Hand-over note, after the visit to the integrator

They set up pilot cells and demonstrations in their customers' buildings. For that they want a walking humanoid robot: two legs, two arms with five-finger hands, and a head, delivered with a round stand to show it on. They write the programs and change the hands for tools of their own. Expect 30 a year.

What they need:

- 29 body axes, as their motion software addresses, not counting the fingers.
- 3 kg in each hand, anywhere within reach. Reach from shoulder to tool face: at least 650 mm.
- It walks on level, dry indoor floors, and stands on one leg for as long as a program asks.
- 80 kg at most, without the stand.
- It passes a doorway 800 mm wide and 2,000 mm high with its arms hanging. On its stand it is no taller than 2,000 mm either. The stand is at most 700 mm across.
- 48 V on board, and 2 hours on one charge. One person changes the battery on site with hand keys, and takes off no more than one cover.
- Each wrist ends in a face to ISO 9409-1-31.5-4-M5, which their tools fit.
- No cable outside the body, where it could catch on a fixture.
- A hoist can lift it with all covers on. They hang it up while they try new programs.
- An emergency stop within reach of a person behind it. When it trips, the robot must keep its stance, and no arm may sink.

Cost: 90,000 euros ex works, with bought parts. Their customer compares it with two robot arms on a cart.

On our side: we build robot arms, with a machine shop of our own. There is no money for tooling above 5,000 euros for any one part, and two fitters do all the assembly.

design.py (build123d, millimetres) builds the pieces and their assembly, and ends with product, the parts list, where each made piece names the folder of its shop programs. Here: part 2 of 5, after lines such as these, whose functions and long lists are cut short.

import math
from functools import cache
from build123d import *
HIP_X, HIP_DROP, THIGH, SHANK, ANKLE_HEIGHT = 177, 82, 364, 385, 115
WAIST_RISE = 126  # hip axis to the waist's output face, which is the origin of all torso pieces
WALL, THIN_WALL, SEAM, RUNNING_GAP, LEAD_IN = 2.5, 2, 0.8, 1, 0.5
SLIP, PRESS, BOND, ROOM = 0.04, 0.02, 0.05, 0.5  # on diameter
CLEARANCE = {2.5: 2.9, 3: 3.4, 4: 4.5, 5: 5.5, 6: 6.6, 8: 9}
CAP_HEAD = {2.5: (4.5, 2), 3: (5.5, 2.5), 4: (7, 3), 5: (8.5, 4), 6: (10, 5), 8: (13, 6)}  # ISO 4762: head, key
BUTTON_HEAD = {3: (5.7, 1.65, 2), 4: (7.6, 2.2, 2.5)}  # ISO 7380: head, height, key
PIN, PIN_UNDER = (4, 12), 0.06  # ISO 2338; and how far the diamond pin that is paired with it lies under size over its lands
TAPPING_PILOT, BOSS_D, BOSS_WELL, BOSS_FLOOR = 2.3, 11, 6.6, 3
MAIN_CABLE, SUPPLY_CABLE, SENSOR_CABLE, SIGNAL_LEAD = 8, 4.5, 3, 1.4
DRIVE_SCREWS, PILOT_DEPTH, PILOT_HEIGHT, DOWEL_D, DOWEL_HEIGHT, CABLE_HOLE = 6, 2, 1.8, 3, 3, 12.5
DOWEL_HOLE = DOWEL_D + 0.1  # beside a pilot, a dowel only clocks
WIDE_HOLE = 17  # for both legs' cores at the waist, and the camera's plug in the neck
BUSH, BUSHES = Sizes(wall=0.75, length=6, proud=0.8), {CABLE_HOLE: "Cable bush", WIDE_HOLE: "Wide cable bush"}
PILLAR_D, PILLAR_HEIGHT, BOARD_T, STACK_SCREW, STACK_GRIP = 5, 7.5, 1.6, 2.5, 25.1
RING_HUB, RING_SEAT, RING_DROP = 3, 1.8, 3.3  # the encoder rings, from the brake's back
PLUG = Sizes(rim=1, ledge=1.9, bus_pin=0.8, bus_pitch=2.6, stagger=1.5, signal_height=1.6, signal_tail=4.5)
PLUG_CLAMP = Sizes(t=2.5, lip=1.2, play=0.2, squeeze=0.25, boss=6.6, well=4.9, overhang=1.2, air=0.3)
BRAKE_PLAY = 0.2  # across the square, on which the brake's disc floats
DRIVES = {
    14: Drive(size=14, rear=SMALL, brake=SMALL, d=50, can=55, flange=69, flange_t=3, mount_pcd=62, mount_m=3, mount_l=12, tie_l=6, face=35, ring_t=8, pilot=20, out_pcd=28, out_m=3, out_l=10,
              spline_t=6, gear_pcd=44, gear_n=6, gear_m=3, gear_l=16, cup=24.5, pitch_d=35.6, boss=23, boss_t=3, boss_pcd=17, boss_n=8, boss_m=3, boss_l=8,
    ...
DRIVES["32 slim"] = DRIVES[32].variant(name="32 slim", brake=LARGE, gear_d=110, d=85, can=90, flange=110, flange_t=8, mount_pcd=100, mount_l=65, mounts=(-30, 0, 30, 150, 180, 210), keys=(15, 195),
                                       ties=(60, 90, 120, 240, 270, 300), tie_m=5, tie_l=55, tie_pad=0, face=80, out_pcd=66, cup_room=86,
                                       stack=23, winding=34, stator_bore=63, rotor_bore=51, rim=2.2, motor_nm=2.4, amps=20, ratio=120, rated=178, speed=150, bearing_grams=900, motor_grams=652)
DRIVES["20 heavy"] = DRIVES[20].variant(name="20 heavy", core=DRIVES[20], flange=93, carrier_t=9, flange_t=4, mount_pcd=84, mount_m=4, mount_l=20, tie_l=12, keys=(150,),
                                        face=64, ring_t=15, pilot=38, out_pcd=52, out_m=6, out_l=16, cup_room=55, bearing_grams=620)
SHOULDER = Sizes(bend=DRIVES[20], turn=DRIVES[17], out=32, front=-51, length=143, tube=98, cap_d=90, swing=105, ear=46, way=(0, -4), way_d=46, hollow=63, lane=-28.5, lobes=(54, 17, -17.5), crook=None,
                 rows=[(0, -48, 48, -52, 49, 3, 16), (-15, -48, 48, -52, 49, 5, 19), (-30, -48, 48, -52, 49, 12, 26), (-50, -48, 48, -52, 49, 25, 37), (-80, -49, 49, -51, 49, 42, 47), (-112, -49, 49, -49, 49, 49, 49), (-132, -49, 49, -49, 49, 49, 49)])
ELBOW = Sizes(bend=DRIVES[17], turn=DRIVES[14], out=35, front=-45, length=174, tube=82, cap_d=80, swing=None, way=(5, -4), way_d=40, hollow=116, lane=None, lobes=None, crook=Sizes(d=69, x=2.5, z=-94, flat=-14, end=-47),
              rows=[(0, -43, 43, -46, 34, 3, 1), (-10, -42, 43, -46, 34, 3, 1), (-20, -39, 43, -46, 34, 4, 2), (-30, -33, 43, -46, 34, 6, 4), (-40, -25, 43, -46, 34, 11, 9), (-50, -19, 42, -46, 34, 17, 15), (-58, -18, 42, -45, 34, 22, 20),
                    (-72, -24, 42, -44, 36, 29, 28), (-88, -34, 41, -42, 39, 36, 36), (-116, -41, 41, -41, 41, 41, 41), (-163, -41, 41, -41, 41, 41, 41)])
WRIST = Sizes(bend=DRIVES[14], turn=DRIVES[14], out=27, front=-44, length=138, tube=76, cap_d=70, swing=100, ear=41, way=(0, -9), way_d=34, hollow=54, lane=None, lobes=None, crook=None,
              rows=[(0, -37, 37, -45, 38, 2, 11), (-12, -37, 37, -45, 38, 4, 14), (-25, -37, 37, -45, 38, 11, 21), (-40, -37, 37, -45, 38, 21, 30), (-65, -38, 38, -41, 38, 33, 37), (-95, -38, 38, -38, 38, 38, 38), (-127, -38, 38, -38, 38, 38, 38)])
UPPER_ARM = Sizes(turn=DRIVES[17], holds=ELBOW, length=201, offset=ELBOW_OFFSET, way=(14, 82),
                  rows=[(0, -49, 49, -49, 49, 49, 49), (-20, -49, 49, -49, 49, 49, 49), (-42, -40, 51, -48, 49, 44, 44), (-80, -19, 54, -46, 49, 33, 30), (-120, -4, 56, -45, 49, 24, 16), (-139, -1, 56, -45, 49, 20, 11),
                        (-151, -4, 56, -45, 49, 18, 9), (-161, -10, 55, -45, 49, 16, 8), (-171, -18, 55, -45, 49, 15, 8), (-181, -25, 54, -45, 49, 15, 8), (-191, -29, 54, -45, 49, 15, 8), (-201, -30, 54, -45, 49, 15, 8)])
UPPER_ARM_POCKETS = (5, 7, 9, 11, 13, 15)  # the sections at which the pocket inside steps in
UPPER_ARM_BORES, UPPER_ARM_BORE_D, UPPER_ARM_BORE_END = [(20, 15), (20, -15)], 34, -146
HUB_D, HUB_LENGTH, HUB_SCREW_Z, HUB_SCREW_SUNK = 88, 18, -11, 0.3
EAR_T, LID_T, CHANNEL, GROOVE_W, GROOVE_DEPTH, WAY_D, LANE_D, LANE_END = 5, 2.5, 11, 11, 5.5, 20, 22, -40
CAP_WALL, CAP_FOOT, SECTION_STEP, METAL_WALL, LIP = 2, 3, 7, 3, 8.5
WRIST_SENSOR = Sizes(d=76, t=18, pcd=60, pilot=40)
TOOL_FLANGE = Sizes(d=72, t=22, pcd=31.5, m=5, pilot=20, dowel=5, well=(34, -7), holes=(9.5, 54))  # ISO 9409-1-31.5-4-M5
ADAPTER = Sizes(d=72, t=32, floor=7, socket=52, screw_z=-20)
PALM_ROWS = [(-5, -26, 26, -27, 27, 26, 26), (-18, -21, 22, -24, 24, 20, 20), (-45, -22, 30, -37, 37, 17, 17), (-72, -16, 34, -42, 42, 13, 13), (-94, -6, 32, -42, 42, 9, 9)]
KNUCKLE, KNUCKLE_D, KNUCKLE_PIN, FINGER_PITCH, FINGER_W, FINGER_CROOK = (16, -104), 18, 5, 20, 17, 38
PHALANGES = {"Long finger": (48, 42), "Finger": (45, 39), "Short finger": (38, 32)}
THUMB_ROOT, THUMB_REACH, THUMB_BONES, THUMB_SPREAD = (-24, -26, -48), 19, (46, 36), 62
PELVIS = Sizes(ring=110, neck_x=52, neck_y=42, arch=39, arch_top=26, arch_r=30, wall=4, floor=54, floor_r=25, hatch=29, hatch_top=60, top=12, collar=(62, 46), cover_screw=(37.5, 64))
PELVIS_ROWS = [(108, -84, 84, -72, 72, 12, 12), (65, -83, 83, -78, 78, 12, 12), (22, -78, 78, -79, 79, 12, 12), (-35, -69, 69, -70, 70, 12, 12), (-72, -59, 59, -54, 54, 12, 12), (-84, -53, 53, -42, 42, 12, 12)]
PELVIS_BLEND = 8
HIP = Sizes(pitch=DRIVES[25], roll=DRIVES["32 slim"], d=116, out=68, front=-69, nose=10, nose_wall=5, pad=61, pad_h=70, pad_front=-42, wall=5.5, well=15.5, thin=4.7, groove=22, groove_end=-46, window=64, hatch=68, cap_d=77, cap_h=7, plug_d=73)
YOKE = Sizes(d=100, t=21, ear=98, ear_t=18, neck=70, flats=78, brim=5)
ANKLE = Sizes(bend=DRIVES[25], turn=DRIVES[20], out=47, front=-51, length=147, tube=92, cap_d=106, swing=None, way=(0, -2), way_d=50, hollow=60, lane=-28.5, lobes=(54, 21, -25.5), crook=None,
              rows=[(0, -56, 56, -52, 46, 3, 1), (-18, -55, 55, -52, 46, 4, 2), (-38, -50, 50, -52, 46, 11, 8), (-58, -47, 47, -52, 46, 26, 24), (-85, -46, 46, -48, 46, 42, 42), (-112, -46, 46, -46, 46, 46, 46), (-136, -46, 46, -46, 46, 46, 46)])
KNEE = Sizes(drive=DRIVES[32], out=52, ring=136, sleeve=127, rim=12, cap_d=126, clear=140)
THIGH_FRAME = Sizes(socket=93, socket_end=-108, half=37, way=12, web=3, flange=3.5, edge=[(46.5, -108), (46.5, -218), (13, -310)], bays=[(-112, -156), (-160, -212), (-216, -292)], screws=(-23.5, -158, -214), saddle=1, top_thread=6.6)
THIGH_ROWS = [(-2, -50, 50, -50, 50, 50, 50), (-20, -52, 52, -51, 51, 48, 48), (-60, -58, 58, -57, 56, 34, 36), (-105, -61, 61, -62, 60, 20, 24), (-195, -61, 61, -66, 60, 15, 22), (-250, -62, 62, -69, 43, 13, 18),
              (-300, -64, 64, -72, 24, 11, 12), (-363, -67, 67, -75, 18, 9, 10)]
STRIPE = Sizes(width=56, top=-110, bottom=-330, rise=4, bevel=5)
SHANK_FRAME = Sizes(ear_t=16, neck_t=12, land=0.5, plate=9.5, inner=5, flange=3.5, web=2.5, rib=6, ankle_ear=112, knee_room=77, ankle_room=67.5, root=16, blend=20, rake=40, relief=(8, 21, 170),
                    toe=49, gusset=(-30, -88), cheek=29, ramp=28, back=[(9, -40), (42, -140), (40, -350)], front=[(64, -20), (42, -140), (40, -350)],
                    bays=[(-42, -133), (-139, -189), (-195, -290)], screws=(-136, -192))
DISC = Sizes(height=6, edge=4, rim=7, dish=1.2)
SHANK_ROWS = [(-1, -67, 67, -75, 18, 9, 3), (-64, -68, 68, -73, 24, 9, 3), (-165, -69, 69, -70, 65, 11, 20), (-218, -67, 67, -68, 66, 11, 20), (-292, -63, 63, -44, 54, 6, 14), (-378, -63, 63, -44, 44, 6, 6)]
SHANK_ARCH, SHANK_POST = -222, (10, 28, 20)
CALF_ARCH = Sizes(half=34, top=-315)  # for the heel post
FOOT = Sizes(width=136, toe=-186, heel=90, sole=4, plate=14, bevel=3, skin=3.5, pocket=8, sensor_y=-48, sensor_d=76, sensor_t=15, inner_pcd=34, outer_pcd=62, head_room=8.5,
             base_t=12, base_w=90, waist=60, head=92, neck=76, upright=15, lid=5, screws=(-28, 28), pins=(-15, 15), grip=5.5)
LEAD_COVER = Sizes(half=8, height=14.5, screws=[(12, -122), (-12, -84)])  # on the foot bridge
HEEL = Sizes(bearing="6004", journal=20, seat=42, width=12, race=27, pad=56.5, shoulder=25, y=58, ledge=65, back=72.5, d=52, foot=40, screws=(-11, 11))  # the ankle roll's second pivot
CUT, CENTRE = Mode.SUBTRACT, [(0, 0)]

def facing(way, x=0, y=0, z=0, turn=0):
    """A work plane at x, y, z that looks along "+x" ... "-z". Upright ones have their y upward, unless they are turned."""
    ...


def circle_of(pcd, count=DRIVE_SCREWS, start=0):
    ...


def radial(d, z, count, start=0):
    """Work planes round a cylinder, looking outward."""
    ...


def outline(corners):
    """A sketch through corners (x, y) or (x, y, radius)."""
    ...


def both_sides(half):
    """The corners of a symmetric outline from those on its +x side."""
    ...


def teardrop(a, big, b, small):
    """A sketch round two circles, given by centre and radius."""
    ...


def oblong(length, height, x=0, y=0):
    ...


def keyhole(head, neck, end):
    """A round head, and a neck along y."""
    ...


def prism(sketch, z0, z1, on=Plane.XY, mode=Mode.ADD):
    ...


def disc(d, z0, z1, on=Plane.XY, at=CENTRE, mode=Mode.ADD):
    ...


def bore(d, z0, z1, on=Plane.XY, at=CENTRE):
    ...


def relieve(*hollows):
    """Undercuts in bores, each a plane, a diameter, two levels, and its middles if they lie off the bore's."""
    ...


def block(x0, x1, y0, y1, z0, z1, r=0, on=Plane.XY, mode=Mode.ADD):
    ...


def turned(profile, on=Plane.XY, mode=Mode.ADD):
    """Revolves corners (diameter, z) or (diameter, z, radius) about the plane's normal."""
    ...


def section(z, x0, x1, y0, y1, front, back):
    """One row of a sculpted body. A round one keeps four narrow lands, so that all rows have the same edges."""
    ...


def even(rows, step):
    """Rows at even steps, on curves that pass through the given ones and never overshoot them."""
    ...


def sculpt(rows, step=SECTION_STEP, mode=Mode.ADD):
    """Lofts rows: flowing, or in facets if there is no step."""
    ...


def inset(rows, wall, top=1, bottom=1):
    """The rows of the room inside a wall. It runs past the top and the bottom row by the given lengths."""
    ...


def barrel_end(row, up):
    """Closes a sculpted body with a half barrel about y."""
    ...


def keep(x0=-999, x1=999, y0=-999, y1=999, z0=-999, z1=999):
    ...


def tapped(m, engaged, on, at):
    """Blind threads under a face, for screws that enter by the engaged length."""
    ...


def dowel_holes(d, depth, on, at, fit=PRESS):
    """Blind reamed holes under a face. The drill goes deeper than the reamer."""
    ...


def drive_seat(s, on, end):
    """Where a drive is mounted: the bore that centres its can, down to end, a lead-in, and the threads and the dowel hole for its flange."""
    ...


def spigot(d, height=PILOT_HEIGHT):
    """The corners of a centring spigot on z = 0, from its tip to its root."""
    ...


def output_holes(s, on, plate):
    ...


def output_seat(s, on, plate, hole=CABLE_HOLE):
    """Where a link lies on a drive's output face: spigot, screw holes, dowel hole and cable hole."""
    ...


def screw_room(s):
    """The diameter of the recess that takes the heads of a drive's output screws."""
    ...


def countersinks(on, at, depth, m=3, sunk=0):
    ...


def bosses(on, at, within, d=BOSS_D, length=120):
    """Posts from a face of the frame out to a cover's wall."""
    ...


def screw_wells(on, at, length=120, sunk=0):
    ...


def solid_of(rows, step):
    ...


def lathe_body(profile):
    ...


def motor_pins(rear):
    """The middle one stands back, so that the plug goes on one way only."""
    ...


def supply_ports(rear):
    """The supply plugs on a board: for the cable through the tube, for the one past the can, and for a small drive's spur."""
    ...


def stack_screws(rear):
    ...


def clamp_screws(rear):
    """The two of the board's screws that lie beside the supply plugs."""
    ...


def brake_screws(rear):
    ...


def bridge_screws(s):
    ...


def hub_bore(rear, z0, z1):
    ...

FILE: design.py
def rear_plate(rear, d, z0, z1, hole):
    """The outline that brake, reader and board share, with a flat where the leads pass."""
    disc(d, z0, z1)
    block(rear.flat, d, -d, d, z0, z1, mode=CUT)
    bore(hole, z0, z1)


def make_brake(rear):
    with BuildPart() as brake:
        rear_plate(rear, rear.brake_d, -rear.brake_t, 0, rear.corners + 1)
        bore(rear.disc_d + 1, -4.7, -1.5)
        bore(CLEARANCE[STACK_SCREW], -rear.brake_t, 0, at=stack_screws(rear) + brake_screws(rear))
    return brake.part


def hub_square(rear, play=0):
    with BuildSketch() as square:
        Rectangle(rear.square + play, rear.square + play)
        Circle(rear.corners / 2 + 2 * play, mode=Mode.INTERSECT)
    return square.sketch


def make_brake_hub(rear):
    """Steel, bonded on the shaft and its flat. Its nose locks the rear bearing's inner ring against the shaft's collar."""
    end = RING_HUB - rear.brake_t
    with BuildPart() as hub:
        prism(hub_square(rear), end, -1)
        chamfer(hub.edges().group_by(Axis.Z)[0], LEAD_IN)
        disc(rear.journal + 2, -1, 0)
        hub_bore(rear, end, 0)
    return hub.part


def make_brake_disc(rear):
    """Floats on the hub's square, between the brake's plates."""
    with BuildPart() as lining:
        disc(rear.disc_d, -4.6, -1.6)
        prism(hub_square(rear, BRAKE_PLAY), -rear.brake_t, 0, mode=CUT)
    return lining.part


def make_motor_encoder_ring(rear):
    hole = rear.stub - 1
    with BuildPart() as ring:
        turned([(hole, RING_HUB), (rear.stub + 4, RING_HUB), (rear.stub + 4, -0.5), (rear.track, -0.5), (rear.track, -RING_DROP), (rear.track - 7, -RING_DROP), (rear.track - 7, -1.5), (hole, -1.5)])
    return ring.part


def make_output_encoder_ring(rear):
    """Lies between the tube's shoulder and the tail bearing's inner ring."""
    t, relief = rear.tail, 0.4 - RING_DROP
    with BuildPart() as ring:
        turned([(t.journal, -RING_SEAT), (rear.track - 9, -RING_SEAT), (rear.track - 9, -RING_DROP), (t.seat + 2, -RING_DROP), (t.seat + 2, relief), (t.race - 1, relief), (t.race - 1, -RING_DROP), (t.journal, -RING_DROP)])
    return ring.part


def reader_hub(rear):
    return rear.tail.seat + 2.5


def make_encoder_reader(rear):
    """Reads both rings, and its hub carries the tube's tail bearing. Its three pillars space the drive board from the brake."""
    with BuildPart() as reader:
        disc(reader_hub(rear), -RING_DROP - rear.tail.width, -RING_DROP - 0.4)
        rear_plate(rear, rear.brake_d, -RING_DROP - 1.4, -RING_DROP - 0.4, rear.tail.seat)
        bore(rear.tail.seat, -PILLAR_HEIGHT, 0)
        disc(PILLAR_D, -PILLAR_HEIGHT, 0, at=stack_screws(rear))
        bore(CLEARANCE[STACK_SCREW], -PILLAR_HEIGHT, 0, at=stack_screws(rear))
    return reader.part


def make_drive_board(rear):
    with BuildPart() as board:
        rear_plate(rear, rear.board_d, 0, BOARD_T, rear.board_hole)
        bore(STACK_SCREW + 0.2, 0, BOARD_T, at=stack_screws(rear))
    return board.part


def core_lanes(core):
    """Where the bus pair (green), 48 V (red) and return (black) lie side by side: diameter, and offset from the middle."""
    return {"green": (SIGNAL_LEAD, -core), "red": (core, (SIGNAL_LEAD - core) / 2), "black": (core, (SIGNAL_LEAD + core) / 2)}


def make_supply_plug(p):
    """Its crimped pins pass the cable tubes one by one and then click into it. The pins are left off"""
    d, x = core_lanes(p.core)["green"]
    with BuildPart() as plug:
        block(p.x0, p.x1, -p.reach, p.reach, 0, PLUG.ledge, 1.5)
        block(x - d / 2, x + d / 2, -p.reach, p.reach, 0, PLUG.ledge + (p.core - d) / 2)
        block(p.x0, p.x1, -p.half, p.half, 0, p.height)
        chamfer(plug.edges().group_by(Axis.Z)[-1], 0.3)
        block(p.x0, p.x1, -p.half, p.half, 0, PLUG.rim, mode=CUT)
    return plug.part


def motor_plug_box(rear):
    wall = rear.plug.phase_pin / 2 + 1.4
    return motor_pins(rear)[1][0] - wall, rear.flat, -rear.lead_pitch - wall, rear.lead_pitch + wall


def make_motor_plug(rear):
    """Stands on two feet beside its middle socket. The pins are left off"""
    x0, x1, y0, y1 = motor_plug_box(rear)
    with BuildPart() as plug:
        block(x0, x1, y0, y1, PLUG.rim, rear.plug.height)
        chamfer(plug.edges().group_by(Axis.Z)[-1], 0.3)
        for y in (y0, y1 - 3):
            block(x0, x0 + 1.2, y, y + 3, 0, PLUG.rim)
    return plug.part


def clamp_seat(rear):
    """The height over the board at which the plug clamp's screws bear."""
    return STACK_GRIP - rear.brake_t - PILLAR_HEIGHT - BOARD_T


def bridge_seat(s):
    """The same for the heat bridge's screws: sunk into a thick roof, and on top of a thin one."""
    return min(clamp_seat(s.rear), s.bridge.roof + s.bridge.t)


def make_plug_clamp(rear):
    """Screwed down over a board's plugs. It locks each of them in its socket, and squeezes the cores on the plugs' ledges, so that no pull or twist reaches a pin."""
    c, (x_screw, y_screw), top = PLUG_CLAMP, clamp_screws(rear)[0], rear.plug.height + PLUG_CLAMP.t
    x0, x1, y0, y1 = motor_plug_box(rear)
    with BuildPart() as clamp:
        block(x_screw - c.boss / 2, x0 + c.lip, -y_screw, y_screw, rear.plug.height, top)
        block(x0 - c.lip, x1 + c.lip, y0 - c.lip, y1 + c.lip, rear.plug.height - 0.9, top, 1)
        for p, x, y in supply_ports(rear).values():
            (d, lane), jaw = core_lanes(p.core)["green"], PLUG.ledge + p.core - c.squeeze
            block(x + p.x0 - c.lip, max(x_screw, x + p.x1 + c.lip), y - p.reach, y + p.reach, jaw, top, 1)
            block(x + lane - d / 2, x + lane + d / 2, y - p.reach, y + p.reach, jaw - (p.core - d) / 2, top)
            block(x + p.x0 - c.play, x + p.x1 + c.play, y - p.half - c.play, y + p.half + c.play, 0, p.height, mode=CUT)
        block(x0 - c.play, x1 + c.play, y0 - c.play, y1 + c.play, 0, rear.plug.height, mode=CUT)
        disc(c.boss, 0, top, at=clamp_screws(rear))
        disc(rear.board_d + 2 * c.overhang, 0, top, mode=Mode.INTERSECT)
        bore(CLEARANCE[STACK_SCREW], 0, top, at=clamp_screws(rear))
        bore(c.well, clamp_seat(rear), top, at=clamp_screws(rear))
    return clamp.part


def make_heat_bridge(s):
    """Stands on the drive's housing beside the brake, and reaches over the board. Its origin is on the board's outer face."""
    h, foot, seat, top = s.bridge, s.z_board - s.z_end, bridge_seat(s), s.bridge.roof + s.bridge.t
    with BuildPart() as bridge:
        disc(h.outer, foot, top)
        keep(x1=h.pad[1], y0=-h.half, y1=h.half)
        bore(h.inner, foot, h.roof)
        bore(CLEARANCE[STACK_SCREW], foot, top, at=bridge_screws(s))
        if seat < top:
            bore(CAP_HEAD[STACK_SCREW][0] + 2 * ROOM, seat, top, at=bridge_screws(s))
    return bridge.part


def make_gap_pad(h):
    """At its free thickness: the switches squeeze it by a quarter."""
    (x0, x1), y, half, low = h.pad, h.rows[1], h.pad_w / 2, h.roof - h.pad_t
    with BuildPart() as pad:
        block(h.middle - half, min(h.middle + half, x1), -y, y, low, h.roof)
        for row in (-y, y):
            block(x0, x1, row - half, row + half, low, h.roof)
    return pad.part


def make_cable_bush(hole):
    """Keeps the twisting cable off the edge of the hole in a link."""
    d, way = hole - 2 * BOND, hole - 2 * BUSH.wall
    with BuildPart() as bush:
        turned([(way, -BUSH.length), (d, -BUSH.length), (d, 0), (way, 0, LEAD_IN)])
    return bush.part


def joint_ring_profile(s, d, top=-RUNNING_GAP):
    grip = s.flange + 2 * BOND
    return ([(d - 2 * LEAD_IN, top), (d, top - LEAD_IN), (d, s.z_seat + LEAD_IN), (d - 2 * LEAD_IN, s.z_seat)], [(grip, top), (grip, s.z_seat + LEAD_IN), (grip + 2 * LEAD_IN, s.z_seat)])


RINGS = {"Arm ring": (SHOULDER.turn, SHOULDER.tube), "Forearm ring": (ELBOW.turn, ELBOW.tube), "Wrist ring": (WRIST.turn, WRIST.tube), "Ankle ring": (ANKLE.turn, ANKLE.tube)}


def make_joint_ring(name):
    """Bonded round a turn drive's flange, flush with the tube. The flange's screws stay within reach."""
    with BuildPart() as ring:
        lathe_body(joint_ring_profile(*RINGS[name]))
    return ring.part


# ================================================================ housings, caps and links of the arms
def bend_face(h):
    return facing("+y", y=h.out)


def turn_face(h):
    return facing("-z", z=-h.length)


def ear_face(link):
    return facing("+y", link.offset, link.holds.out, -link.length)


def swept(half, swing, z, toward):
    """All that a limb of this half width passes over as it swings both ways about an axis at height z. The piece lies on the side toward."""
    past, far = math.radians(swing - 90), 80
    apex = (half + 1.5 * RUNNING_GAP) / math.cos(past)
    return outline([(0, z + toward * apex), *both_sides([(far, z + toward * (apex + far * math.tan(past))), (far, z - toward * far)])])


def cap_screws(pcd):
    return circle_of(pcd, 3, 90)


def cap_circle(s):
    return s.can + 6.5


def housing_hollows(h, side=1):
    """Barrel and tube are relieved behind the rims that carry their threads, and further where they flow together"""
    levels = h.front - h.out + LIP, h.bend.z_seat - h.bend.mount_l + 3
    barrel, tube = [(bend_face(h), h.bend.flange - 1, *levels)], [(turn_face(h), h.tube - 2 * METAL_WALL, h.hollow - h.length, h.turn.z_seat - h.turn.mount_l + 2)]
    if h.lobes:
        d, x, z = h.lobes
        barrel.append((bend_face(h), d, *levels, (-x, z), (x, z)))
    if h.crook:
        tube.append((facing("+z", h.crook.x * side), h.crook.d, -h.hollow, h.crook.z))
    return barrel, tube


@cache
def make_housing(h):
    """Shoulder, elbow, wrist and ankle: a barrel that flows into a tube."""
    bend, turn, back = bend_face(h), turn_face(h), h.out - RUNNING_GAP
    floor = (h.bend.can + ROOM) / 2 + GROOVE_DEPTH
    with BuildPart() as housing:
        sculpt(h.rows)
        barrel_end(h.rows[0], 1)
        keep(y0=h.front)
        if h.swing:
            prism(swept(h.ear, h.swing, 0, -1), -back - 30, -back, Plane.XZ, CUT)
        bore(h.bend.flange + ROOM, h.bend.z_seat, 0, bend)
        drive_seat(h.bend, bend, h.front - h.out - 1)
        drive_seat(h.turn, turn, h.turn.z_end - 2)
        room = h.turn.rear.board_d + 5.5
        if h.turn.bridge:  # the board's room is drawn out toward the heat bridge
            length = (room + h.turn.bridge.outer) / 2 + 2 * RUNNING_GAP
            prism(oblong(length, room, (room - length) / 2), h.turn.z_room, h.turn.z_end, turn, CUT)
        else:
            bore(room, h.turn.z_room, h.turn.z_end, turn)
        if h.lane:  # the cable reaches the turn drive's plug from the front
            bore(LANE_D, -h.length, LANE_END, at=[(0, h.lane)])
        if h.crook:  # the neck is hollow too, behind a full wall in the crook
            with BuildSketch(Plane.XY.offset(h.crook.end)) as neck:
                Circle((h.turn.can + ROOM) / 2)
                split(bisect_by=Plane.YZ.offset(h.crook.flat))
                fillet([v for v in neck.vertices() if v.X < 0], 10.5)
            extrude(amount=-h.hollow - h.crook.end, mode=CUT)
        for hollows in housing_hollows(h):
            relieve(*hollows)
        # the cable's way from board to board: a groove under the can, and a hole down into the tube
        prism(teardrop((0, 0), GROOVE_W / 2, (0, GROOVE_W / 2 - floor), GROOVE_W / 2), -h.front - LIP, 1 - h.front, Plane.XZ, CUT)
        bore(h.way_d, -h.length / 1.5, -h.bend.can / 4, at=[h.way])
        tapped(2.5, 5, facing("-y", y=h.front), cap_screws(cap_circle(h.bend)))
    return housing.part


def make_cap(d, height, pcd, edge, dish=0):
    """A dome over a drive's board, with three sunk screws. At knee and ankle a rim stands round a dish."""
    with BuildPart() as dome:
        turned([(0, 0), (d, 0), (d, height + dish, edge), (0, height + dish)])
        if dish:
            mouth = d - 2 * (edge + DISC.rim)
            turned([(0, height), (mouth - 4 * dish, height), (mouth, height + dish), (0, height + dish)], mode=CUT)
    with BuildPart() as cap:
        add(dome.part)
        turned([(0, 0), (d - 2 * CAP_WALL, 0), (d - 2 * CAP_WALL, height - CAP_WALL, edge - CAP_WALL), (0, height - CAP_WALL)], mode=CUT)
        bosses(Plane.XY, cap_screws(pcd + 1), dome.part, 8.6, height - CAP_WALL / 2)
        bore(CLEARANCE[2.5], 0, CAP_FOOT, at=cap_screws(pcd))
        for seat, mouth in zip(cap_screws(pcd), cap_screws(d + 6)):
            prism(teardrop(seat, 2.6, mouth, 2.6), CAP_FOOT, height + dish, mode=CUT)
    return cap.part


def cap_height(s, reach):
    """A cap's height on a face that lies reach behind the drive's output."""
    return math.ceil(CAP_WALL - s.z_room - reach)


def make_housing_cap(h, dish=0, edge=12):
    return make_cap(h.cap_d, cap_height(h.bend, h.out - h.front), cap_circle(h.bend), edge, dish)


def channel_end(link):
    """Where the cable channel dives into the link, on the ear's face."""
    return -link.way[0], link.way[1]


def lid_outline(s, end, play=0):
    return teardrop((0, 0), screw_room(s) / 2 + 5 - play, end, CHANNEL / 2 + 3.5 - play)


def lid_screws(s, end):
    along = Vector(end).normalized()
    spot = along * (screw_room(s) / 2 + 4)
    return [(spot.X + side * 10.5 * along.Y, spot.Y - side * 10.5 * along.X) for side in (-1, 1)]


def ear_recess(s, on, end, thick):
    """The back of an ear: room for the screw heads, the cable's channel, and the seat of the flush lid"""
    output_seat(s, on, EAR_T + 1)
    prism(lid_outline(s, end), thick - LID_T, thick + 1, on, CUT)
    bore(screw_room(s), ear_plate(s), thick, on)
    prism(teardrop((0, 0), CHANNEL / 2, end, CHANNEL / 2), ear_plate(s), thick, on, CUT)
    tapped(3, 5.5, on.offset(thick - LID_T), lid_screws(s, end))


def ear_plate(s):
    return max(EAR_T, s.out_l - 10)


def ear_thickness(link):
    return link.rows[-1][4] - link.holds.out


@cache
def link_skin(link):
    with BuildPart() as skin:
        sculpt(link.rows)
        barrel_end(link.rows[-1], -1)
    return skin.part


def link_ear(link):
    ear, end, thick = ear_face(link), channel_end(link), ear_thickness(link)
    ear_recess(link.holds.bend, ear, end, thick)
    start = Vector(end) - Vector(end).normalized() * 10
    prism(teardrop((start.X, start.Y), CHANNEL / 2, end, CHANNEL / 2), 14 - link.holds.out, thick, ear, CUT)


def link_hollow(link):
    """The collar is relieved behind its well"""
    return Plane.XY, *link.hollow, -EAR_T - 2


def make_link(link):
    """Shoulder link and forearm: a collar with an ear."""
    with BuildPart() as part:
        add(link_skin(link))
        prism(swept(link.holds.tube / 2, link.holds.swing, -link.length, 1), -link.holds.out, 60, Plane.XZ, CUT)
        bore(link.well, -link.length, -EAR_T)  # the driver reaches the collar's screws through it
        relieve(link_hollow(link))
        output_seat(link.turn, facing("-z"), EAR_T)
        link_ear(link)
    return part.part


def hub_screws():
    return radial(SHOULDER.tube, HUB_SCREW_Z, 4)


@cache
def make_upper_arm():
    """Tapers toward the elbow, so that the forearm can fold against it."""
    link, saddle = UPPER_ARM, ELBOW.rows[0][2] + 2.5
    elbow = facing("-y", link.offset, 0, -link.length)
    with BuildPart() as part:
        add(link_skin(link))
        bore(2 * saddle, -ELBOW.out, 60, elbow)
        prism(outline([(60, 30), (0, 30), (0, 43), (-60, 97), (-60, -60), (60, -60)]), -ELBOW.out, 60, elbow, CUT)
        turned([(0, 0), (HUB_D + 2 * LEAD_IN, 0), (HUB_D, -LEAD_IN), (HUB_D, -HUB_LENGTH), (0, -HUB_LENGTH)], mode=CUT)
        rooms, r = inset(even(link.rows, SECTION_STEP), WALL), HUB_D / 2 - 1.5
        for floor, *room in (rooms[k] for k in UPPER_ARM_POCKETS):
            with BuildSketch(Plane.XY.offset(floor)) as pocket:
                add(section(0, *room))
                Circle(r, mode=Mode.INTERSECT)
                fillet([v for v in pocket.vertices() if abs(math.hypot(v.X, v.Y) - r) < 0.001 and v.X < r - 1], 11)
            extrude(amount=-floor, mode=CUT)
        bore(UPPER_ARM_BORE_D, UPPER_ARM_BORE_END, -HUB_LENGTH, at=UPPER_ARM_BORES)
        for face in hub_screws():
            countersinks(face.offset(0.2), CENTRE, 8, 4, HUB_SCREW_SUNK + 0.2)
        link_ear(link)
    return part.part


def arm_hub_profile():
    d, well = HUB_D - 3 * SLIP, HUB_D - 14
    return ([*spigot(UPPER_ARM.turn.pilot), (d, 0), (d, LEAD_IN - HUB_LENGTH), (d - 2 * LEAD_IN, -HUB_LENGTH)], [(CABLE_HOLE, PILOT_HEIGHT), (CABLE_HOLE, -EAR_T), (well, -EAR_T), (well, -HUB_LENGTH)])


def make_arm_hub():
    """Bolts to the arm's turn drive; the upper arm slides over it, and the cones of four sunk screws clock it without play"""
    with BuildPart() as hub:
        lathe_body(arm_hub_profile())
        output_holes(UPPER_ARM.turn, facing("-z"), EAR_T)
        for face in hub_screws():
            bore(4, -14, 0, face)
    return hub.part


def make_link_lid(link):
    s, ear, end, thick = link.holds.bend, ear_face(link), channel_end(link), ear_thickness(link)
    with BuildPart() as lid:
        prism(lid_outline(s, end, SEAM / 2), thick - LID_T, thick + 1, ear)
        add(link_skin(link), mode=Mode.INTERSECT)
        countersinks(ear.offset(thick), lid_screws(s, end), LID_T)
    return lid.part


# ================================================================ wrist and hand
def make_wrist_sensor():
    s, w = WRIST.turn, WRIST_SENSOR
    with BuildPart() as sensor:
        turned([(CABLE_HOLE, 0), (w.d, 0), (w.d, -w.t), (w.pilot, -w.t), (w.pilot, EAR_T - w.t), (w.pilot - 4, EAR_T - w.t), (w.pilot - 4, -EAR_T), (CABLE_HOLE, -EAR_T)])
        output_seat(s, facing("-z"), EAR_T)
        bore(4, -w.t, 9 - w.t, at=circle_of(w.pcd, 4))
    return sensor.part


def tool_flange_profile():
    f = TOOL_FLANGE
    return ([*spigot(WRIST_SENSOR.pilot), (f.d - 2 * LEAD_IN, 0), (f.d, -LEAD_IN), (f.d, LEAD_IN - f.t), (f.d - 2 * LEAD_IN, -f.t)],
            [(f.well[0], PILOT_HEIGHT), f.well, (CABLE_HOLE, f.well[1]), (CABLE_HOLE, 4 - f.t), (f.pilot, 4 - f.t), (f.pilot, LEAD_IN - f.t), (f.pilot + 2 * LEAD_IN, -f.t)])


def make_tool_flange():
    """Its face is ISO 9409-1-31.5-4-M5."""
    f = TOOL_FLANGE
    with BuildPart() as flange:
        lathe_body(tool_flange_profile())
        bore(CLEARANCE[4], -f.t, 0, at=circle_of(WRIST_SENSOR.pcd, 4))
        bore(7.5, -f.t, -10, at=circle_of(WRIST_SENSOR.pcd, 4))
        bore(f.holes[0], -f.t, 0, at=circle_of(f.holes[1], 4, 30) + circle_of(f.holes[1], 4, 60))  # lighten it
        tapped(f.m, 9, facing("-z", z=-f.t), circle_of(f.pcd, 4, 45))
        bore(f.dowel - PRESS, -f.t, 6 - f.t, at=[(0, f.pcd / 2)])
        bore(f.dowel - 0.3, -f.t, 10 - f.t, at=[(0, f.pcd / 2)])
    return flange.part


def hand_adapter_profile():
    a = ADAPTER
    return ([*spigot(TOOL_FLANGE.pilot), (a.d - 2 * LEAD_IN, 0), (a.d, -LEAD_IN), (a.d, 1.5 - a.t), (a.d - 3, -a.t)],
            [(CABLE_HOLE, PILOT_HEIGHT), (CABLE_HOLE, -a.floor), (a.socket, -a.floor), (a.socket, LEAD_IN - a.t), (a.socket + 2 * LEAD_IN, -a.t)])


def adapter_screws():
    return radial(ADAPTER.d, ADAPTER.screw_z, 4, 45)


def make_hand_adapter():
    f = TOOL_FLANGE
    with BuildPart() as adapter:
        lathe_body(hand_adapter_profile())
        bore(CLEARANCE[f.m], -ADAPTER.floor, 0, at=circle_of(f.pcd, 4, 45))
        bore(f.dowel + 0.1, -ADAPTER.floor, 0, at=[(0, f.pcd / 2)])
        for face in adapter_screws():
            bore(CLEARANCE[4], -12, 1, face)
    return adapter.part


def finger_y(k):
    return (k - 1.5) * FINGER_PITCH


@cache
def make_palm():
    """The bought hand's body, which holds its six actuators."""
    x, y, z = THUMB_ROOT
    knuckles = facing("-y", KNUCKLE[0], 0, KNUCKLE[1])
    with BuildPart() as palm:
        sculpt(PALM_ROWS, 9)
        turned([(0, 18), (ADAPTER.socket - SLIP, 18), (ADAPTER.socket - SLIP, 0), (68, 0), (68, -3), (56, -8), (0, -8)])
        bore(30, z - 11.2, z + 11.2, at=[(x, y)])
        for level in (z - 15.2, z + 11.2):
            prism(teardrop((x, y), 8, (0, y / 2), 11), level, level + 4)
        disc(KNUCKLE_PIN, z - 12, z + 12, at=[(x, y)])
        for k in range(5):
            middle, half = finger_y(k - 0.5), (FINGER_PITCH - FINGER_W) / 2 - 0.2
            prism(teardrop((0, 0), 7, (0, 14), 7), middle - half, middle + half, knuckles)
        disc(KNUCKLE_PIN, -2 * FINGER_PITCH - 2, 2 * FINGER_PITCH + 2, knuckles)
        for face in radial(ADAPTER.socket, ADAPTER.screw_z + ADAPTER.t, 4, 45):
            bore(4, -9, 1, face)
    return palm.part


def digit(first, second, crook, width):
    """Two phalanges from a knuckle at the origin, down z and crooked toward -x."""
    tip = (-second * math.sin(math.radians(crook)), -first - second * math.cos(math.radians(crook)))
    with BuildPart() as end:
        prism(teardrop((0, -first), 7.5, tip, 5.5), 1.5 - width / 2, width / 2 - 1.5, Plane.XZ)
        fillet(end.edges().filter_by(Axis.Y, reverse=True), 3.5)
    with BuildPart() as part:
        prism(teardrop((0, 0), KNUCKLE_D / 2, (0, -first), 8), -width / 2, width / 2, Plane.XZ)
        chamfer(part.edges().filter_by(Axis.Y, reverse=True), 2)
        add(end.part)
        disc(KNUCKLE_PIN, -width / 2 - 0.5, width / 2 + 0.5, Plane.XZ, [(0, -first)])
        bore(KNUCKLE_PIN + 0.1, -width, width, Plane.XZ)
    return part.part


def make_finger(name):
    return digit(*PHALANGES[name], FINGER_CROOK, FINGER_W)


def make_thumb():
    return digit(*THUMB_BONES, -18, FINGER_W)


def make_thumb_base():
    """Swings the thumb across the palm."""
    half = FINGER_W / 2 + 0.2
    with BuildPart() as base:
        disc(18, -11, 11)
        block(-7, 0, -half - 2.5, half + 2.5, -7, 7)
        for y in (-half - 2.5, half):
            prism(teardrop((-7, 0), 7, (-THUMB_REACH, 0), 7), y, y + 2.5, Plane.XZ)
        disc(KNUCKLE_PIN, -half - 3, half + 3, Plane.XZ, [(-THUMB_REACH, 0)])
        bore(KNUCKLE_PIN + 0.1, -11, 11)
    return base.part


# ================================================================ pelvis and hips
WAIST, YAW = DRIVES[25], DRIVES["20 heavy"]
HIP_FACES = {1: facing("+x", HIP_X - HIP.pad, turn=180), -1: facing("-x", HIP.pad - HIP_X, turn=180)}
PELVIS_HOLLOWS = {side: (face, HIP.pitch.flange - 2 * METAL_WALL, PELVIS.neck_x + 4 - HIP_X + HIP.pad, HIP.pitch.z_seat - 13) for side, face in HIP_FACES.items()}
PELVIS_TOP = facing("-z", z=WAIST_RISE)
PELVIS_SIDES = {side: facing(way, side * PELVIS.neck_x, -PELVIS.cover_screw[0], PELVIS.cover_screw[1]) for side, way in ((1, "+x"), (-1, "-x"))}
ROLL_FACE = Plane((0, HIP.out, 0), (0, 0, 1), (0, 1, 0))
YOKE_EAR, YOKE_FOOT, YOKE_WAY = Plane((0, HIP.out, 0), (1, 0, 0), (0, 1, 0)), facing("+z", z=-HIP_DROP), (0, HIP_DROP - 12)

def make_pelvis_frame():
    """A box under the waist, whose front and back walls tie the rings of the two hip pitch drives together. Its origin is on the hip axis."""
    p, seat = PELVIS, HIP_X - HIP.pad + HIP.pitch.z_seat
    with BuildPart() as frame:
        with BuildSketch(Plane.YZ) as profile:
            Circle(p.ring / 2)
            Rectangle(2 * p.neck_y, WAIST_RISE, align=(Align.CENTER, Align.MIN))
            fillet([v for v in profile.vertices() if 1 < v.Y < WAIST_RISE - 1], 12)
        extrude(amount=seat, both=True)
        with BuildSketch() as shoulder:
            Circle(2 * WAIST_RISE)
            Circle(p.ring / 2 - 2, mode=CUT)
        for side in (-1, 1):
            prism(shoulder.sketch, side * p.neck_x, side * seat, Plane.YZ, CUT)
        block(-p.arch, p.arch, -p.ring, p.arch_top, -p.ring, p.ring, p.arch_r, Plane.XZ, CUT)
        prism(outline(both_sides([(p.neck_y - p.wall, p.floor, p.floor_r), (p.neck_y - p.wall, WAIST_RISE - p.top, 10.5)])), -p.neck_x, p.neck_x, Plane.YZ, CUT)
        block(1 - p.arch, p.arch - 1, -p.hatch, p.hatch, 0, p.hatch_top, 20, mode=CUT)  # for the legs' cables, and the key to the waist's screws
        for face in HIP_FACES.values():
            drive_seat(HIP.pitch, face, HIP.pad - HIP_X)
        relieve(*PELVIS_HOLLOWS.values())
        output_seat(WAIST, PELVIS_TOP, p.top, WIDE_HOLE)
        for side, face in PELVIS_SIDES.items():
            tapped(3, 5, face, [(0, 0), (2 * side * p.cover_screw[0], 0)])
    return frame.part


@cache
def pelvis_skin(depth):
    with BuildPart() as skin:
        sculpt(inset(PELVIS_ROWS, depth, -depth, -depth), 16)
        for end in (0, -1):
            fillet(skin.faces().sort_by(Axis.Z)[end].edges(), PELVIS_BLEND - depth)
    return skin.part


def make_pelvis_cover():
    """The shield in front of the pelvis, with half of the waist's collar. The same piece closes the back."""
    top, collar = PELVIS_ROWS[0][0], PELVIS.collar
    with BuildPart() as cover:
        add(pelvis_skin(0))
        add(pelvis_skin(THIN_WALL), mode=CUT)
        block(-collar[0], collar[0], -collar[1], collar[1], top - 1, WAIST_RISE, 6)
        block(WALL - collar[0], collar[0] - WALL, WALL - collar[1], collar[1] - WALL, top - 4, WAIST_RISE, 3, mode=CUT)
        for face in PELVIS_SIDES.values():
            bosses(face, CENTRE, pelvis_skin(WALL / 2))
            screw_wells(face, CENTRE)
        bore(PELVIS.ring + 2 * SEAM, -HIP_X, HIP_X, Plane.YZ)
        keep(y1=-SEAM / 2)
    return cover.part


HIP_PAD = Plane((-HIP.pad, 0, 0), (0, 0, 1), (1, 0, 0))
HIP_CAP_PCD = HIP.window + 6
HIP_HOLLOWS = [(facing("+y"), HIP.d - 12, HIP.front + 8, HIP.out + HIP.roll.z_seat - 15)]


def make_hip_housing():
    """The barrel round the hip roll drive. Its pad bolts to the pitch drive, by sunk screws that are reached through the hatch opposite."""
    s, r, spots = HIP.roll, HIP.d / 2, circle_of(HIP.pitch.out_pcd)
    with BuildPart() as housing:
        turned([(0, HIP.front), (HIP.d - 2 * HIP.nose, HIP.front), (HIP.d, HIP.front + HIP.nose), (HIP.d, HIP.out - RUNNING_GAP), (0, HIP.out - RUNNING_GAP)], facing("+y"))
        with BuildSketch(Plane.XZ.offset(-HIP.pad_front)) as pad:
            Circle(r)
            Rectangle(HIP.pad, HIP.pad_h, align=(Align.MAX, Align.CENTER))
            fillet([v for v in pad.vertices() if -HIP.pad + 1 < v.X < 0], 11)
        extrude(amount=HIP.pad_front - HIP.out + RUNNING_GAP)
        output_seat(HIP.pitch, HIP_PAD, HIP.pad / 2)
        bore(HIP.well, HIP.wall, HIP.pad, HIP_PAD, spots)
        countersinks(HIP_PAD.offset(HIP.wall), spots, HIP.wall, HIP.pitch.out_m)
        bore(s.flange + ROOM, s.z_seat, 0, ROLL_FACE)
        drive_seat(s, ROLL_FACE, HIP.front + HIP.nose_wall - HIP.out)
        relieve(*HIP_HOLLOWS)
        bore(HIP.groove, -HIP.out, -HIP.groove_end, Plane.XZ, [(HIP.thin + HIP.groove / 2 - HIP.pad, 0)])  # the cable's groove beside the can
        bore(HIP.window, 0, -HIP.front, Plane.XZ)
        bore(HIP.hatch, 0, HIP.d, Plane.YZ)
        bore(3, 0, HIP.d, Plane.YZ, HIP_PLUG_SCREWS)
        bore(2.5, -HIP.front - 5, -HIP.front, Plane.XZ, circle_of(HIP_CAP_PCD, 3))
    return housing.part


def make_hip_cap():
    return make_cap(HIP.cap_d, HIP.cap_h, HIP_CAP_PCD, 4)


HIP_PLUG_FACE, HIP_PLUG_SCREWS = facing("+x", HIP.d / 2 + WALL - 0.2), [(-HIP.hatch / 2 - 7, 0)]


def make_hip_plug():
    """A curved lid on the hatch in the hip's outer side."""
    with BuildPart() as plug:
        prism(teardrop((0, 0), HIP.plug_d / 2, HIP_PLUG_SCREWS[0], 6), 0, HIP.d, Plane.YZ)
        bore(HIP.d + BOND, -HIP.d, HIP.d, Plane.XZ)
        disc(HIP.d + 2 * WALL, -HIP.d, HIP.d, Plane.XZ, mode=Mode.INTERSECT)
        countersinks(HIP_PLUG_FACE, HIP_PLUG_SCREWS, 2 * WALL)
        with BuildPart(mode=Mode.PRIVATE) as collar:
            disc(HIP.hatch - ROOM, 0, HIP.d, Plane.YZ)
            disc(HIP.d + WALL, -HIP.d, HIP.d, Plane.XZ, mode=Mode.INTERSECT)
            bore(HIP.d - 2 * WALL, -HIP.d, HIP.d, Plane.XZ)
            bore(HIP.hatch - 2 * WALL, 0, HIP.d, Plane.YZ)
        add(collar.part)
    return plug.part


def make_hip_yoke():
    """Hangs behind the hip on the roll drive, and reaches under it to the yaw drive. Its origin is the hip's centre."""
    with BuildPart() as yoke:
        prism(keyhole(YOKE.d, YOKE.neck, HIP.out + YOKE.ear_t), 0, YOKE.t, YOKE_FOOT)
        for side in (-1, 1):  # stepped down to a brim, which passes under the pitch drive's flange when the leg rolls inward
            block(side * YOKE.flats / 2, side * YOKE.d, -YOKE.d, YOKE.d, YOKE.brim, YOKE.t, on=YOKE_FOOT, mode=CUT)
        prism(keyhole(YOKE.ear, YOKE.neck, HIP_DROP), 0, YOKE.ear_t, YOKE_EAR)
        output_seat(YAW, YOKE_FOOT, ear_plate(YAW))
        bore(screw_room(YAW), ear_plate(YAW), YOKE.t, YOKE_FOOT)
        ear_recess(HIP.roll, YOKE_EAR, YOKE_WAY, YOKE.ear_t)
        bore(CHANNEL - 1.5, -HIP.out + 20, YOKE.ear_t, YOKE_EAR, [YOKE_WAY])
    return yoke.part


def make_yoke_lid():
    with BuildPart() as lid:
        prism(lid_outline(HIP.roll, YOKE_WAY, SEAM / 2), YOKE.ear_t - LID_T, YOKE.ear_t, YOKE_EAR)
        countersinks(YOKE_EAR.offset(YOKE.ear_t), lid_screws(HIP.roll, YOKE_WAY), LID_T)
    return lid.part


# ================================================================ thigh (origin on the yaw drive's output face) and shank (origin on the knee axis)
KNEE_FACE, KNEE_AXIS = facing("+x", KNEE.out, z=-THIGH, turn=180), facing("+x", z=-THIGH)
KNEE_CAP_FACE = facing("-x", -THIGH_FRAME.half, z=-THIGH, turn=180)
THIGH_SCREWS = [(0, z) for z in THIGH_FRAME.screws]
THIGH_FACES = {way: facing(way, y=side * THIGH_FRAME.edge[0][0]) for way, side in (("-y", -1), ("+y", 1))}
THIGH_HOLLOWS = [(Plane.XY, THIGH_FRAME.socket - 2 * METAL_WALL, THIGH_FRAME.socket_end + 6, YAW.z_seat - 12),
                 (KNEE_AXIS, KNEE.sleeve - 2 * METAL_WALL, LIP - THIGH_FRAME.half, THIGH_FRAME.half - KNEE.rim - 3)]
SHANK_KNEE, SHANK_ANKLE = facing("+x", KNEE.out, turn=180), facing("+x", ANKLE.out, z=-SHANK)


def half_depth(edge, z):
    return next(a + (b - a) * (z - top) / (low - top) for (a, top), (b, low) in zip(edge, edge[1:]) if low <= z <= top)


def bay_side(edge, flange, levels, side=1):
    """The corners of a pocket along one of a beam's flanges, from rib to rib."""
    return [(side * (half_depth(edge, z) - flange), z, 10.5) for z in levels]


def make_thigh_frame():
    """A socket for the yaw drive, an I-beam, and a ring for the knee drive"""
    f = THIGH_FRAME
    with BuildPart() as frame:
        for d, x0 in ((KNEE.sleeve, -f.half), (KNEE.ring, f.half - KNEE.rim)):
            with BuildSketch(Plane.YZ.offset(x0)) as side:
                add(outline(both_sides(f.edge)))
                with Locations((0, -THIGH)):
                    Circle(d / 2)
                fillet([v for v in side.vertices() if abs(math.hypot(v.X, v.Y + THIGH) - d / 2) < 0.01 and v.Y > 1 - THIGH], 10.5)
            extrude(amount=f.half - x0)
        disc(f.socket, f.socket_end, YAW.z_seat)
        drive_seat(YAW, Plane.XY, f.socket_end)
        drive_seat(KNEE.drive, KNEE_FACE, KNEE.drive.z_end)
        relieve(*THIGH_HOLLOWS)
        for bay in f.bays:
            for side in (-1, 1):
                prism(outline(both_sides(bay_side(f.edge, f.flange, bay))), side * f.web / 2, side * f.half, Plane.YZ, CUT)
        block(-22, 22, f.socket_end + 20, YAW.z_seat - 16, -f.socket, f.socket, 14, Plane.YZ, CUT)
        bore(WAY_D, f.bays[0][0] - 3, YAW.z_board, at=[(-f.way, 0)])
        for face in THIGH_FACES.values():
            bore(3, -f.top_thread, 0, face, THIGH_SCREWS[:1])  # shorter, so that the drill's point stays clear of the yaw drive's seat
            tapped(3, 5, face, THIGH_SCREWS[1:])
        tapped(2.5, 5, KNEE_CAP_FACE, cap_screws(cap_circle(KNEE.drive)))
    return frame.part


def make_knee_cap():
    """The disc on the knee's inner side, with a notch for the cable."""
    with BuildPart() as cap:
        add(make_cap(KNEE.cap_d + 2, cap_height(KNEE.drive, KNEE.out + THIGH_FRAME.half), cap_circle(KNEE.drive), 8, DISC.dish))
        bore(KNEE.drive.can + 3 * ROOM, 0, 9)
        block(-8, 8, -KNEE.cap_d, -KNEE.cap_d / 3, 0, 20, mode=CUT)
    return cap.part


@cache
def thigh_skin(depth):
    return solid_of(inset(THIGH_ROWS, depth, bool(depth), bool(depth)), 18)


def stripe_outline(margin=0):
    half = STRIPE.width / 2 - margin
    return outline(both_sides([(half, STRIPE.top - margin, 12 - margin), (half, STRIPE.bottom + margin, 20 - margin)]))


def make_thigh_cover(way):
    with BuildPart() as cover:
        add(thigh_skin(0))
        add(thigh_skin(THIN_WALL), mode=CUT)
        bore(KNEE.clear, -HIP_X, HIP_X, KNEE_AXIS)
        keep(y1=-SEAM / 2) if way == "-y" else keep(y0=SEAM / 2)
        bosses(THIGH_FACES[way].offset(-THIGH_FRAME.saddle), THIGH_SCREWS[:1], thigh_skin(WALL / 2), BOSS_D - 1)
        bore(THIGH_FRAME.socket, THIGH_FRAME.socket_end, 0)
        bosses(THIGH_FACES[way], THIGH_SCREWS[1:], thigh_skin(WALL / 2))
        if way == "-y":  # the flat land that the shield is bonded to
            prism(stripe_outline(), -WALL - 1, 0, STRIPE_FACE)
            prism(stripe_outline(-SEAM / 2), 0, 10, STRIPE_FACE, CUT)
        screw_wells(THIGH_FACES[way], THIGH_SCREWS, sunk=THIGH_FRAME.saddle)
    return cover.part


STRIPE_SLOPE = (THIGH_ROWS[6][3] - THIGH_ROWS[3][3]) / (THIGH_ROWS[6][0] - THIGH_ROWS[3][0])
STRIPE_FACE = Plane((0, THIGH_ROWS[3][3] - THIGH_ROWS[3][0] * STRIPE_SLOPE + 1.3, 0), (1, 0, 0), (0, -1, STRIPE_SLOPE))


def make_thigh_shield():
    """The raised strip down the thigh."""
    with BuildPart() as shield:
        loft([STRIPE_FACE.offset(z) * stripe_outline(margin) for z, margin in ((0, 0), (1.5, 0), (1.5 + STRIPE.rise, STRIPE.bevel))], ruled=True)
        prism(stripe_outline(STRIPE.bevel + 3), 0, STRIPE.rise - 1, STRIPE_FACE, CUT)
        bore(BUTTON_HEAD[3][2] + 1, 0, HIP_X, THIGH_FACES["-y"], THIGH_SCREWS[1:])  # a key reaches the front cover's screws through it
    return shield.part


def disc_circle(s):
    return screw_room(s) + 20


def disc_d(s):
    return disc_circle(s) + 9


def make_shank_frame(back):
    """A ribbed beam that runs in gussets and wide fillets into an ear on the knee drive and one on the ankle drive. It wraps round the knee in front, and is cut away for the folded knee toward back (1 or -1 along y)"""
    f, (depth, width, span) = SHANK_FRAME, SHANK_FRAME.relief
    rake = Plane((0, 0, -SHANK), (1, 0, 0), Vector(0, -1, 0).rotate(Axis.X, -back * f.rake))  # the beam's low end rises toward the front, where the ankle's tube comes up
    with BuildPart() as frame:
        with BuildSketch(Plane.YZ.offset(f.inner)) as side:
            add(outline([*[(back * y, z) for y, z in f.back], *[(-back * y, z) for y, z in reversed(f.front)]][::back]))
            Circle(KNEE.ring / 2)
            with Locations((0, -SHANK)):
                Circle(f.ankle_ear / 2)
            fillet([v for v in side.vertices() if -SHANK + 1 < v.Y < -1 and min(abs(math.hypot(v.X, v.Y) - KNEE.ring / 2), abs(math.hypot(v.X, v.Y + SHANK) - f.ankle_ear / 2)) < 0.01], 10.5)
        extrude(amount=KNEE.out + f.neck_t - f.inner)
        block(ANKLE.out + f.neck_t, HIP_X, -HIP_X, HIP_X, -2 * SHANK, -SHANK / 2, mode=CUT)
        turned([(0, 0), (2 * f.knee_room, 0), (2 * f.knee_room, KNEE.out, f.root), (0, KNEE.out)], facing("+x"), CUT)
        prism(outline([(0, 0), (f.toe, 0), (f.toe, f.gusset[0], f.blend), (f.inner, f.gusset[1]), (0, f.gusset[1])]), -HIP_X, HIP_X, Plane.XZ, CUT)
        prism(outline([(0, -SHANK), (ANKLE.out, -SHANK), (ANKLE.out, f.ankle_room, f.root), (f.cheek, f.ankle_room), (f.inner, f.ankle_room + f.ramp), (0, f.ankle_room + f.ramp)]), -SHANK / 2, SHANK / 2, rake, CUT)
        for bay, out in zip(f.bays, (KNEE.out, KNEE.out, ANKLE.out)):
            beside = [bay_side(f.back, f.flange, bay, half) + [(half * (CHANNEL / 2 + f.web), z, 10.5) for z in bay[::-1]] for half in (-1, 1) if bay != f.bays[0]]  # deeper beside the cable's groove
            for corners, floor in zip((bay_side(f.back, f.flange, bay, back) + bay_side(f.front, f.flange, bay[::-1], -back), *beside), (f.plate, f.neck_t, f.neck_t)):
                with BuildSketch(Plane.YZ) as pocket:
                    add(outline([(y, z - (z == f.bays[-1][1]) * back * y * math.tan(math.radians(f.rake))) for y, z, _ in corners]))
                    Circle(f.knee_room + f.rib, mode=CUT)
                    fillet(pocket.vertices(), 10.5)
                extrude(amount=out + floor - f.web, dir=(1, 0, 0), mode=CUT)
        for s, ear, d, groove in ((KNEE.drive, SHANK_KNEE, KNEE.ring, SHANK / 2 + CHANNEL), (ANKLE.bend, SHANK_ANKLE, f.ankle_ear, SHANK / 2 - CHANNEL)):
            turned([(0, f.neck_t), (d, f.neck_t), (d, f.neck_t + f.land), (disc_d(s), f.ear_t), (0, f.ear_t)], ear)
            with BuildSketch(ear):  # the ear's far half bears little, and is hollowed on its hidden side
                with BuildLine():
                    arc = CenterArc((0, 0), (d + s.face) / 4, -90 - span / 2, span)
                SlotArc(arc, width)
            extrude(amount=depth, both=True, mode=CUT)
            output_seat(s, ear, f.plate)
            bore(screw_room(s), f.plate, f.ear_t, ear)
            prism(teardrop((0, 0), CHANNEL / 2, (0, groove), CHANNEL / 2), f.plate, f.ear_t, ear, CUT)
            tapped(2.5, 5, ear.offset(f.ear_t), circle_of(disc_circle(s), 3, -90))
        tapped(3, 6, facing("-x", f.inner), [(-6 * back, z) for z in f.screws])
    return frame.part


def make_ear_disc(s):
    """The disc over screws and cable on the outer side of knee and ankle."""
    return make_cap(disc_d(s), DISC.height, disc_circle(s), DISC.edge, DISC.dish)


@cache
def shank_skin(depth):
    return solid_of(inset(SHANK_ROWS, depth, bool(depth), bool(depth)), None)


SHANK_JOIN, SHANK_JOIN_SCREWS = facing("+y", y=SHANK_POST[2]), [(0, z - SHANK_POST[1] / 2) for z in SHANK_FRAME.screws]


def make_shank_cover(way):
    """The shin screws to the frame by two posts; the calf screws to these."""
    width, height, end = SHANK_POST
    cheek = SHANK_ROWS[-1][2] - WALL - 0.5
    with BuildPart() as posts:
        for z in SHANK_FRAME.screws:
            block(-width / 2, width / 2, -HIP_X, end, z - 0.75 * height, z + 0.25 * height)
        for span in ((cheek, HIP_X), (-HIP_X, -cheek)):  # the cheeks beside the opening thicken toward their root
            block(*span, -HIP_X, -WALL, SHANK_ROWS[-2][0], SHANK_ARCH + height / 2)
        add(shank_skin(WALL / 2), mode=Mode.INTERSECT)
    with BuildPart() as cover:
        add(shank_skin(0))
        add(shank_skin(WALL if way == "-y" else THIN_WALL), mode=CUT)
        bore(KNEE.clear, -HIP_X, HIP_X, Plane.YZ)
        bore(SHANK_FRAME.ankle_ear + 4, -HIP_X, HIP_X, facing("+x", z=-SHANK))
        if way == "-y":
            block(-cheek, cheek, -HIP_X, 0, -2 * SHANK, SHANK_ARCH, mode=CUT)
            keep(y1=-SEAM / 2)
            add(posts.part)
            bore(CLEARANCE[3], -width, width, Plane.YZ, [(6, z) for z in SHANK_FRAME.screws])
            bore(TAPPING_PILOT, -9, 0, SHANK_JOIN, SHANK_JOIN_SCREWS)
        else:
            keep(y0=SEAM / 2)
            block(-CALF_ARCH.half, CALF_ARCH.half, -2 * SHANK, CALF_ARCH.top, -HIP_X, 0, 12, Plane.XZ, CUT)
            bosses(SHANK_JOIN, SHANK_JOIN_SCREWS, shank_skin(WALL / 2), width - ROOM)
            screw_wells(SHANK_JOIN, SHANK_JOIN_SCREWS)
    return cover.part


# ================================================================ foot (origin at the ankle's centre)
FOOT_EAR = facing("-y", y=-ANKLE.length, turn=180)
FOOT_TOP = FOOT.sole + FOOT.plate - ANKLE_HEIGHT
SENSOR_FOOT = facing("+z", y=FOOT.sensor_y, z=FOOT_TOP - FOOT.pocket)
SENSOR_TOP = SENSOR_FOOT.offset(FOOT.sensor_t)
FOOT_DROP = -SENSOR_TOP.origin.Z
FOOT_DECK = FOOT_DROP - FOOT.base_t
FOOT_WAY, FOOT_LID_SCREWS = (0, FOOT_DECK - 9), [(-24, 56), (24, 56), (0, -34)]
UPRIGHT_SEAT, HEEL_FACE = facing("+z", y=-ANKLE.length - FOOT.upright / 2, z=-FOOT_DECK), facing("+y")
UPRIGHT_SCREWS, UPRIGHT_PINS, HEEL_SCREWS = [(x, 0) for x in FOOT.screws], [(x, 0) for x in FOOT.pins], [(x, FOOT.base_t / 2 - FOOT_DROP) for x in HEEL.screws]
SENSOR_DOWEL = [(0, FOOT.inner_pcd / 2)]


def make_ankle_housing():
    """Behind its barrel a trunnion on the roll axis carries the heel, so that the foot hangs between two bearings"""
    half, journal, end = HEEL.shoulder / 2 + 3, HEEL.journal + PRESS, HEEL.y + HEEL.width - 0.5
    with BuildPart() as pad:
        prism(outline(both_sides([(2 * half, HEEL.pad - 10.5), (half, HEEL.pad)])), -2 * half, 2 * half, Plane.XZ)
        bore(ANKLE.bend.flange + 2, -HIP_X, HIP_X, Plane.XZ)
    with BuildPart() as housing:
        add(make_housing(ANKLE))
        add(pad.part)
        turned([(0, HEEL.pad), (HEEL.shoulder, HEEL.pad), (HEEL.shoulder, HEEL.y), (journal, HEEL.y), (journal, end - LEAD_IN), (journal - 2 * LEAD_IN, end), (0, end)])
    return housing.part


def make_foot_bracket():
    """Stands on the bridge, in front of the ankle roll drive."""
    s, underside = ANKLE.turn, facing("-z", *UPRIGHT_SEAT.origin)
    with BuildPart() as bracket:
        prism(keyhole(FOOT.head, FOOT.neck, FOOT_DECK), 0, FOOT.upright, FOOT_EAR)
        output_seat(s, FOOT_EAR, EAR_T)
        bore(screw_room(s), EAR_T, FOOT.upright, FOOT_EAR)
        prism(teardrop((0, 0), CHANNEL / 2, FOOT_WAY, CHANNEL / 2), EAR_T, FOOT.upright, FOOT_EAR, CUT)
        bore(CHANNEL - 1.5, 0, EAR_T, FOOT_EAR, [FOOT_WAY])
        tapped(3, 5, FOOT_EAR.offset(FOOT.upright), FOOT_LID_SCREWS)
        tapped(6, 16 - FOOT.grip, underside, UPRIGHT_SCREWS)
        dowel_holes(PIN[0], PIN[1] / 2 + 1, underside, UPRIGHT_PINS)
    return bracket.part


def make_foot_bridge():
    """Lies on the force sensor, and carries the bracket at the toe and the post at the heel. Its rear half is narrower."""
    nose = -ANKLE.length - FOOT.upright - FOOT.lid - 3
    half = [(FOOT.base_w / 2, nose, 3), (FOOT.base_w / 2, nose + 36, 20), (FOOT.waist / 2, nose + 66, 40), (FOOT.waist / 2, FOOT.sensor_y / 2, 100), (HEEL.foot / 2, HEEL.ledge)]
    with BuildPart() as bridge:
        prism(outline(both_sides(half)), -FOOT_DROP, -FOOT_DECK)
        bore(CLEARANCE[5], 0, FOOT.base_t, SENSOR_TOP, circle_of(FOOT.inner_pcd))
        bore(CABLE_HOLE, 0, FOOT.base_t, SENSOR_TOP)
        bore(DOWEL_HOLE, 0, FOOT.base_t, SENSOR_TOP, SENSOR_DOWEL)
        bore(CLEARANCE[6], -FOOT.base_t, 0, UPRIGHT_SEAT, UPRIGHT_SCREWS)
        bore(CAP_HEAD[6][0] + 1, -FOOT.base_t, -FOOT.grip, UPRIGHT_SEAT, UPRIGHT_SCREWS)
        bore(PIN[0] - PRESS, -FOOT.base_t, 0, UPRIGHT_SEAT, UPRIGHT_PINS)
        tapped(5, 16 - HEEL.back + HEEL.ledge, HEEL_FACE.offset(HEEL.ledge), HEEL_SCREWS)
        tapped(3, 5, facing("+z", z=-FOOT_DECK), LEAD_COVER.screws)
    return bridge.part
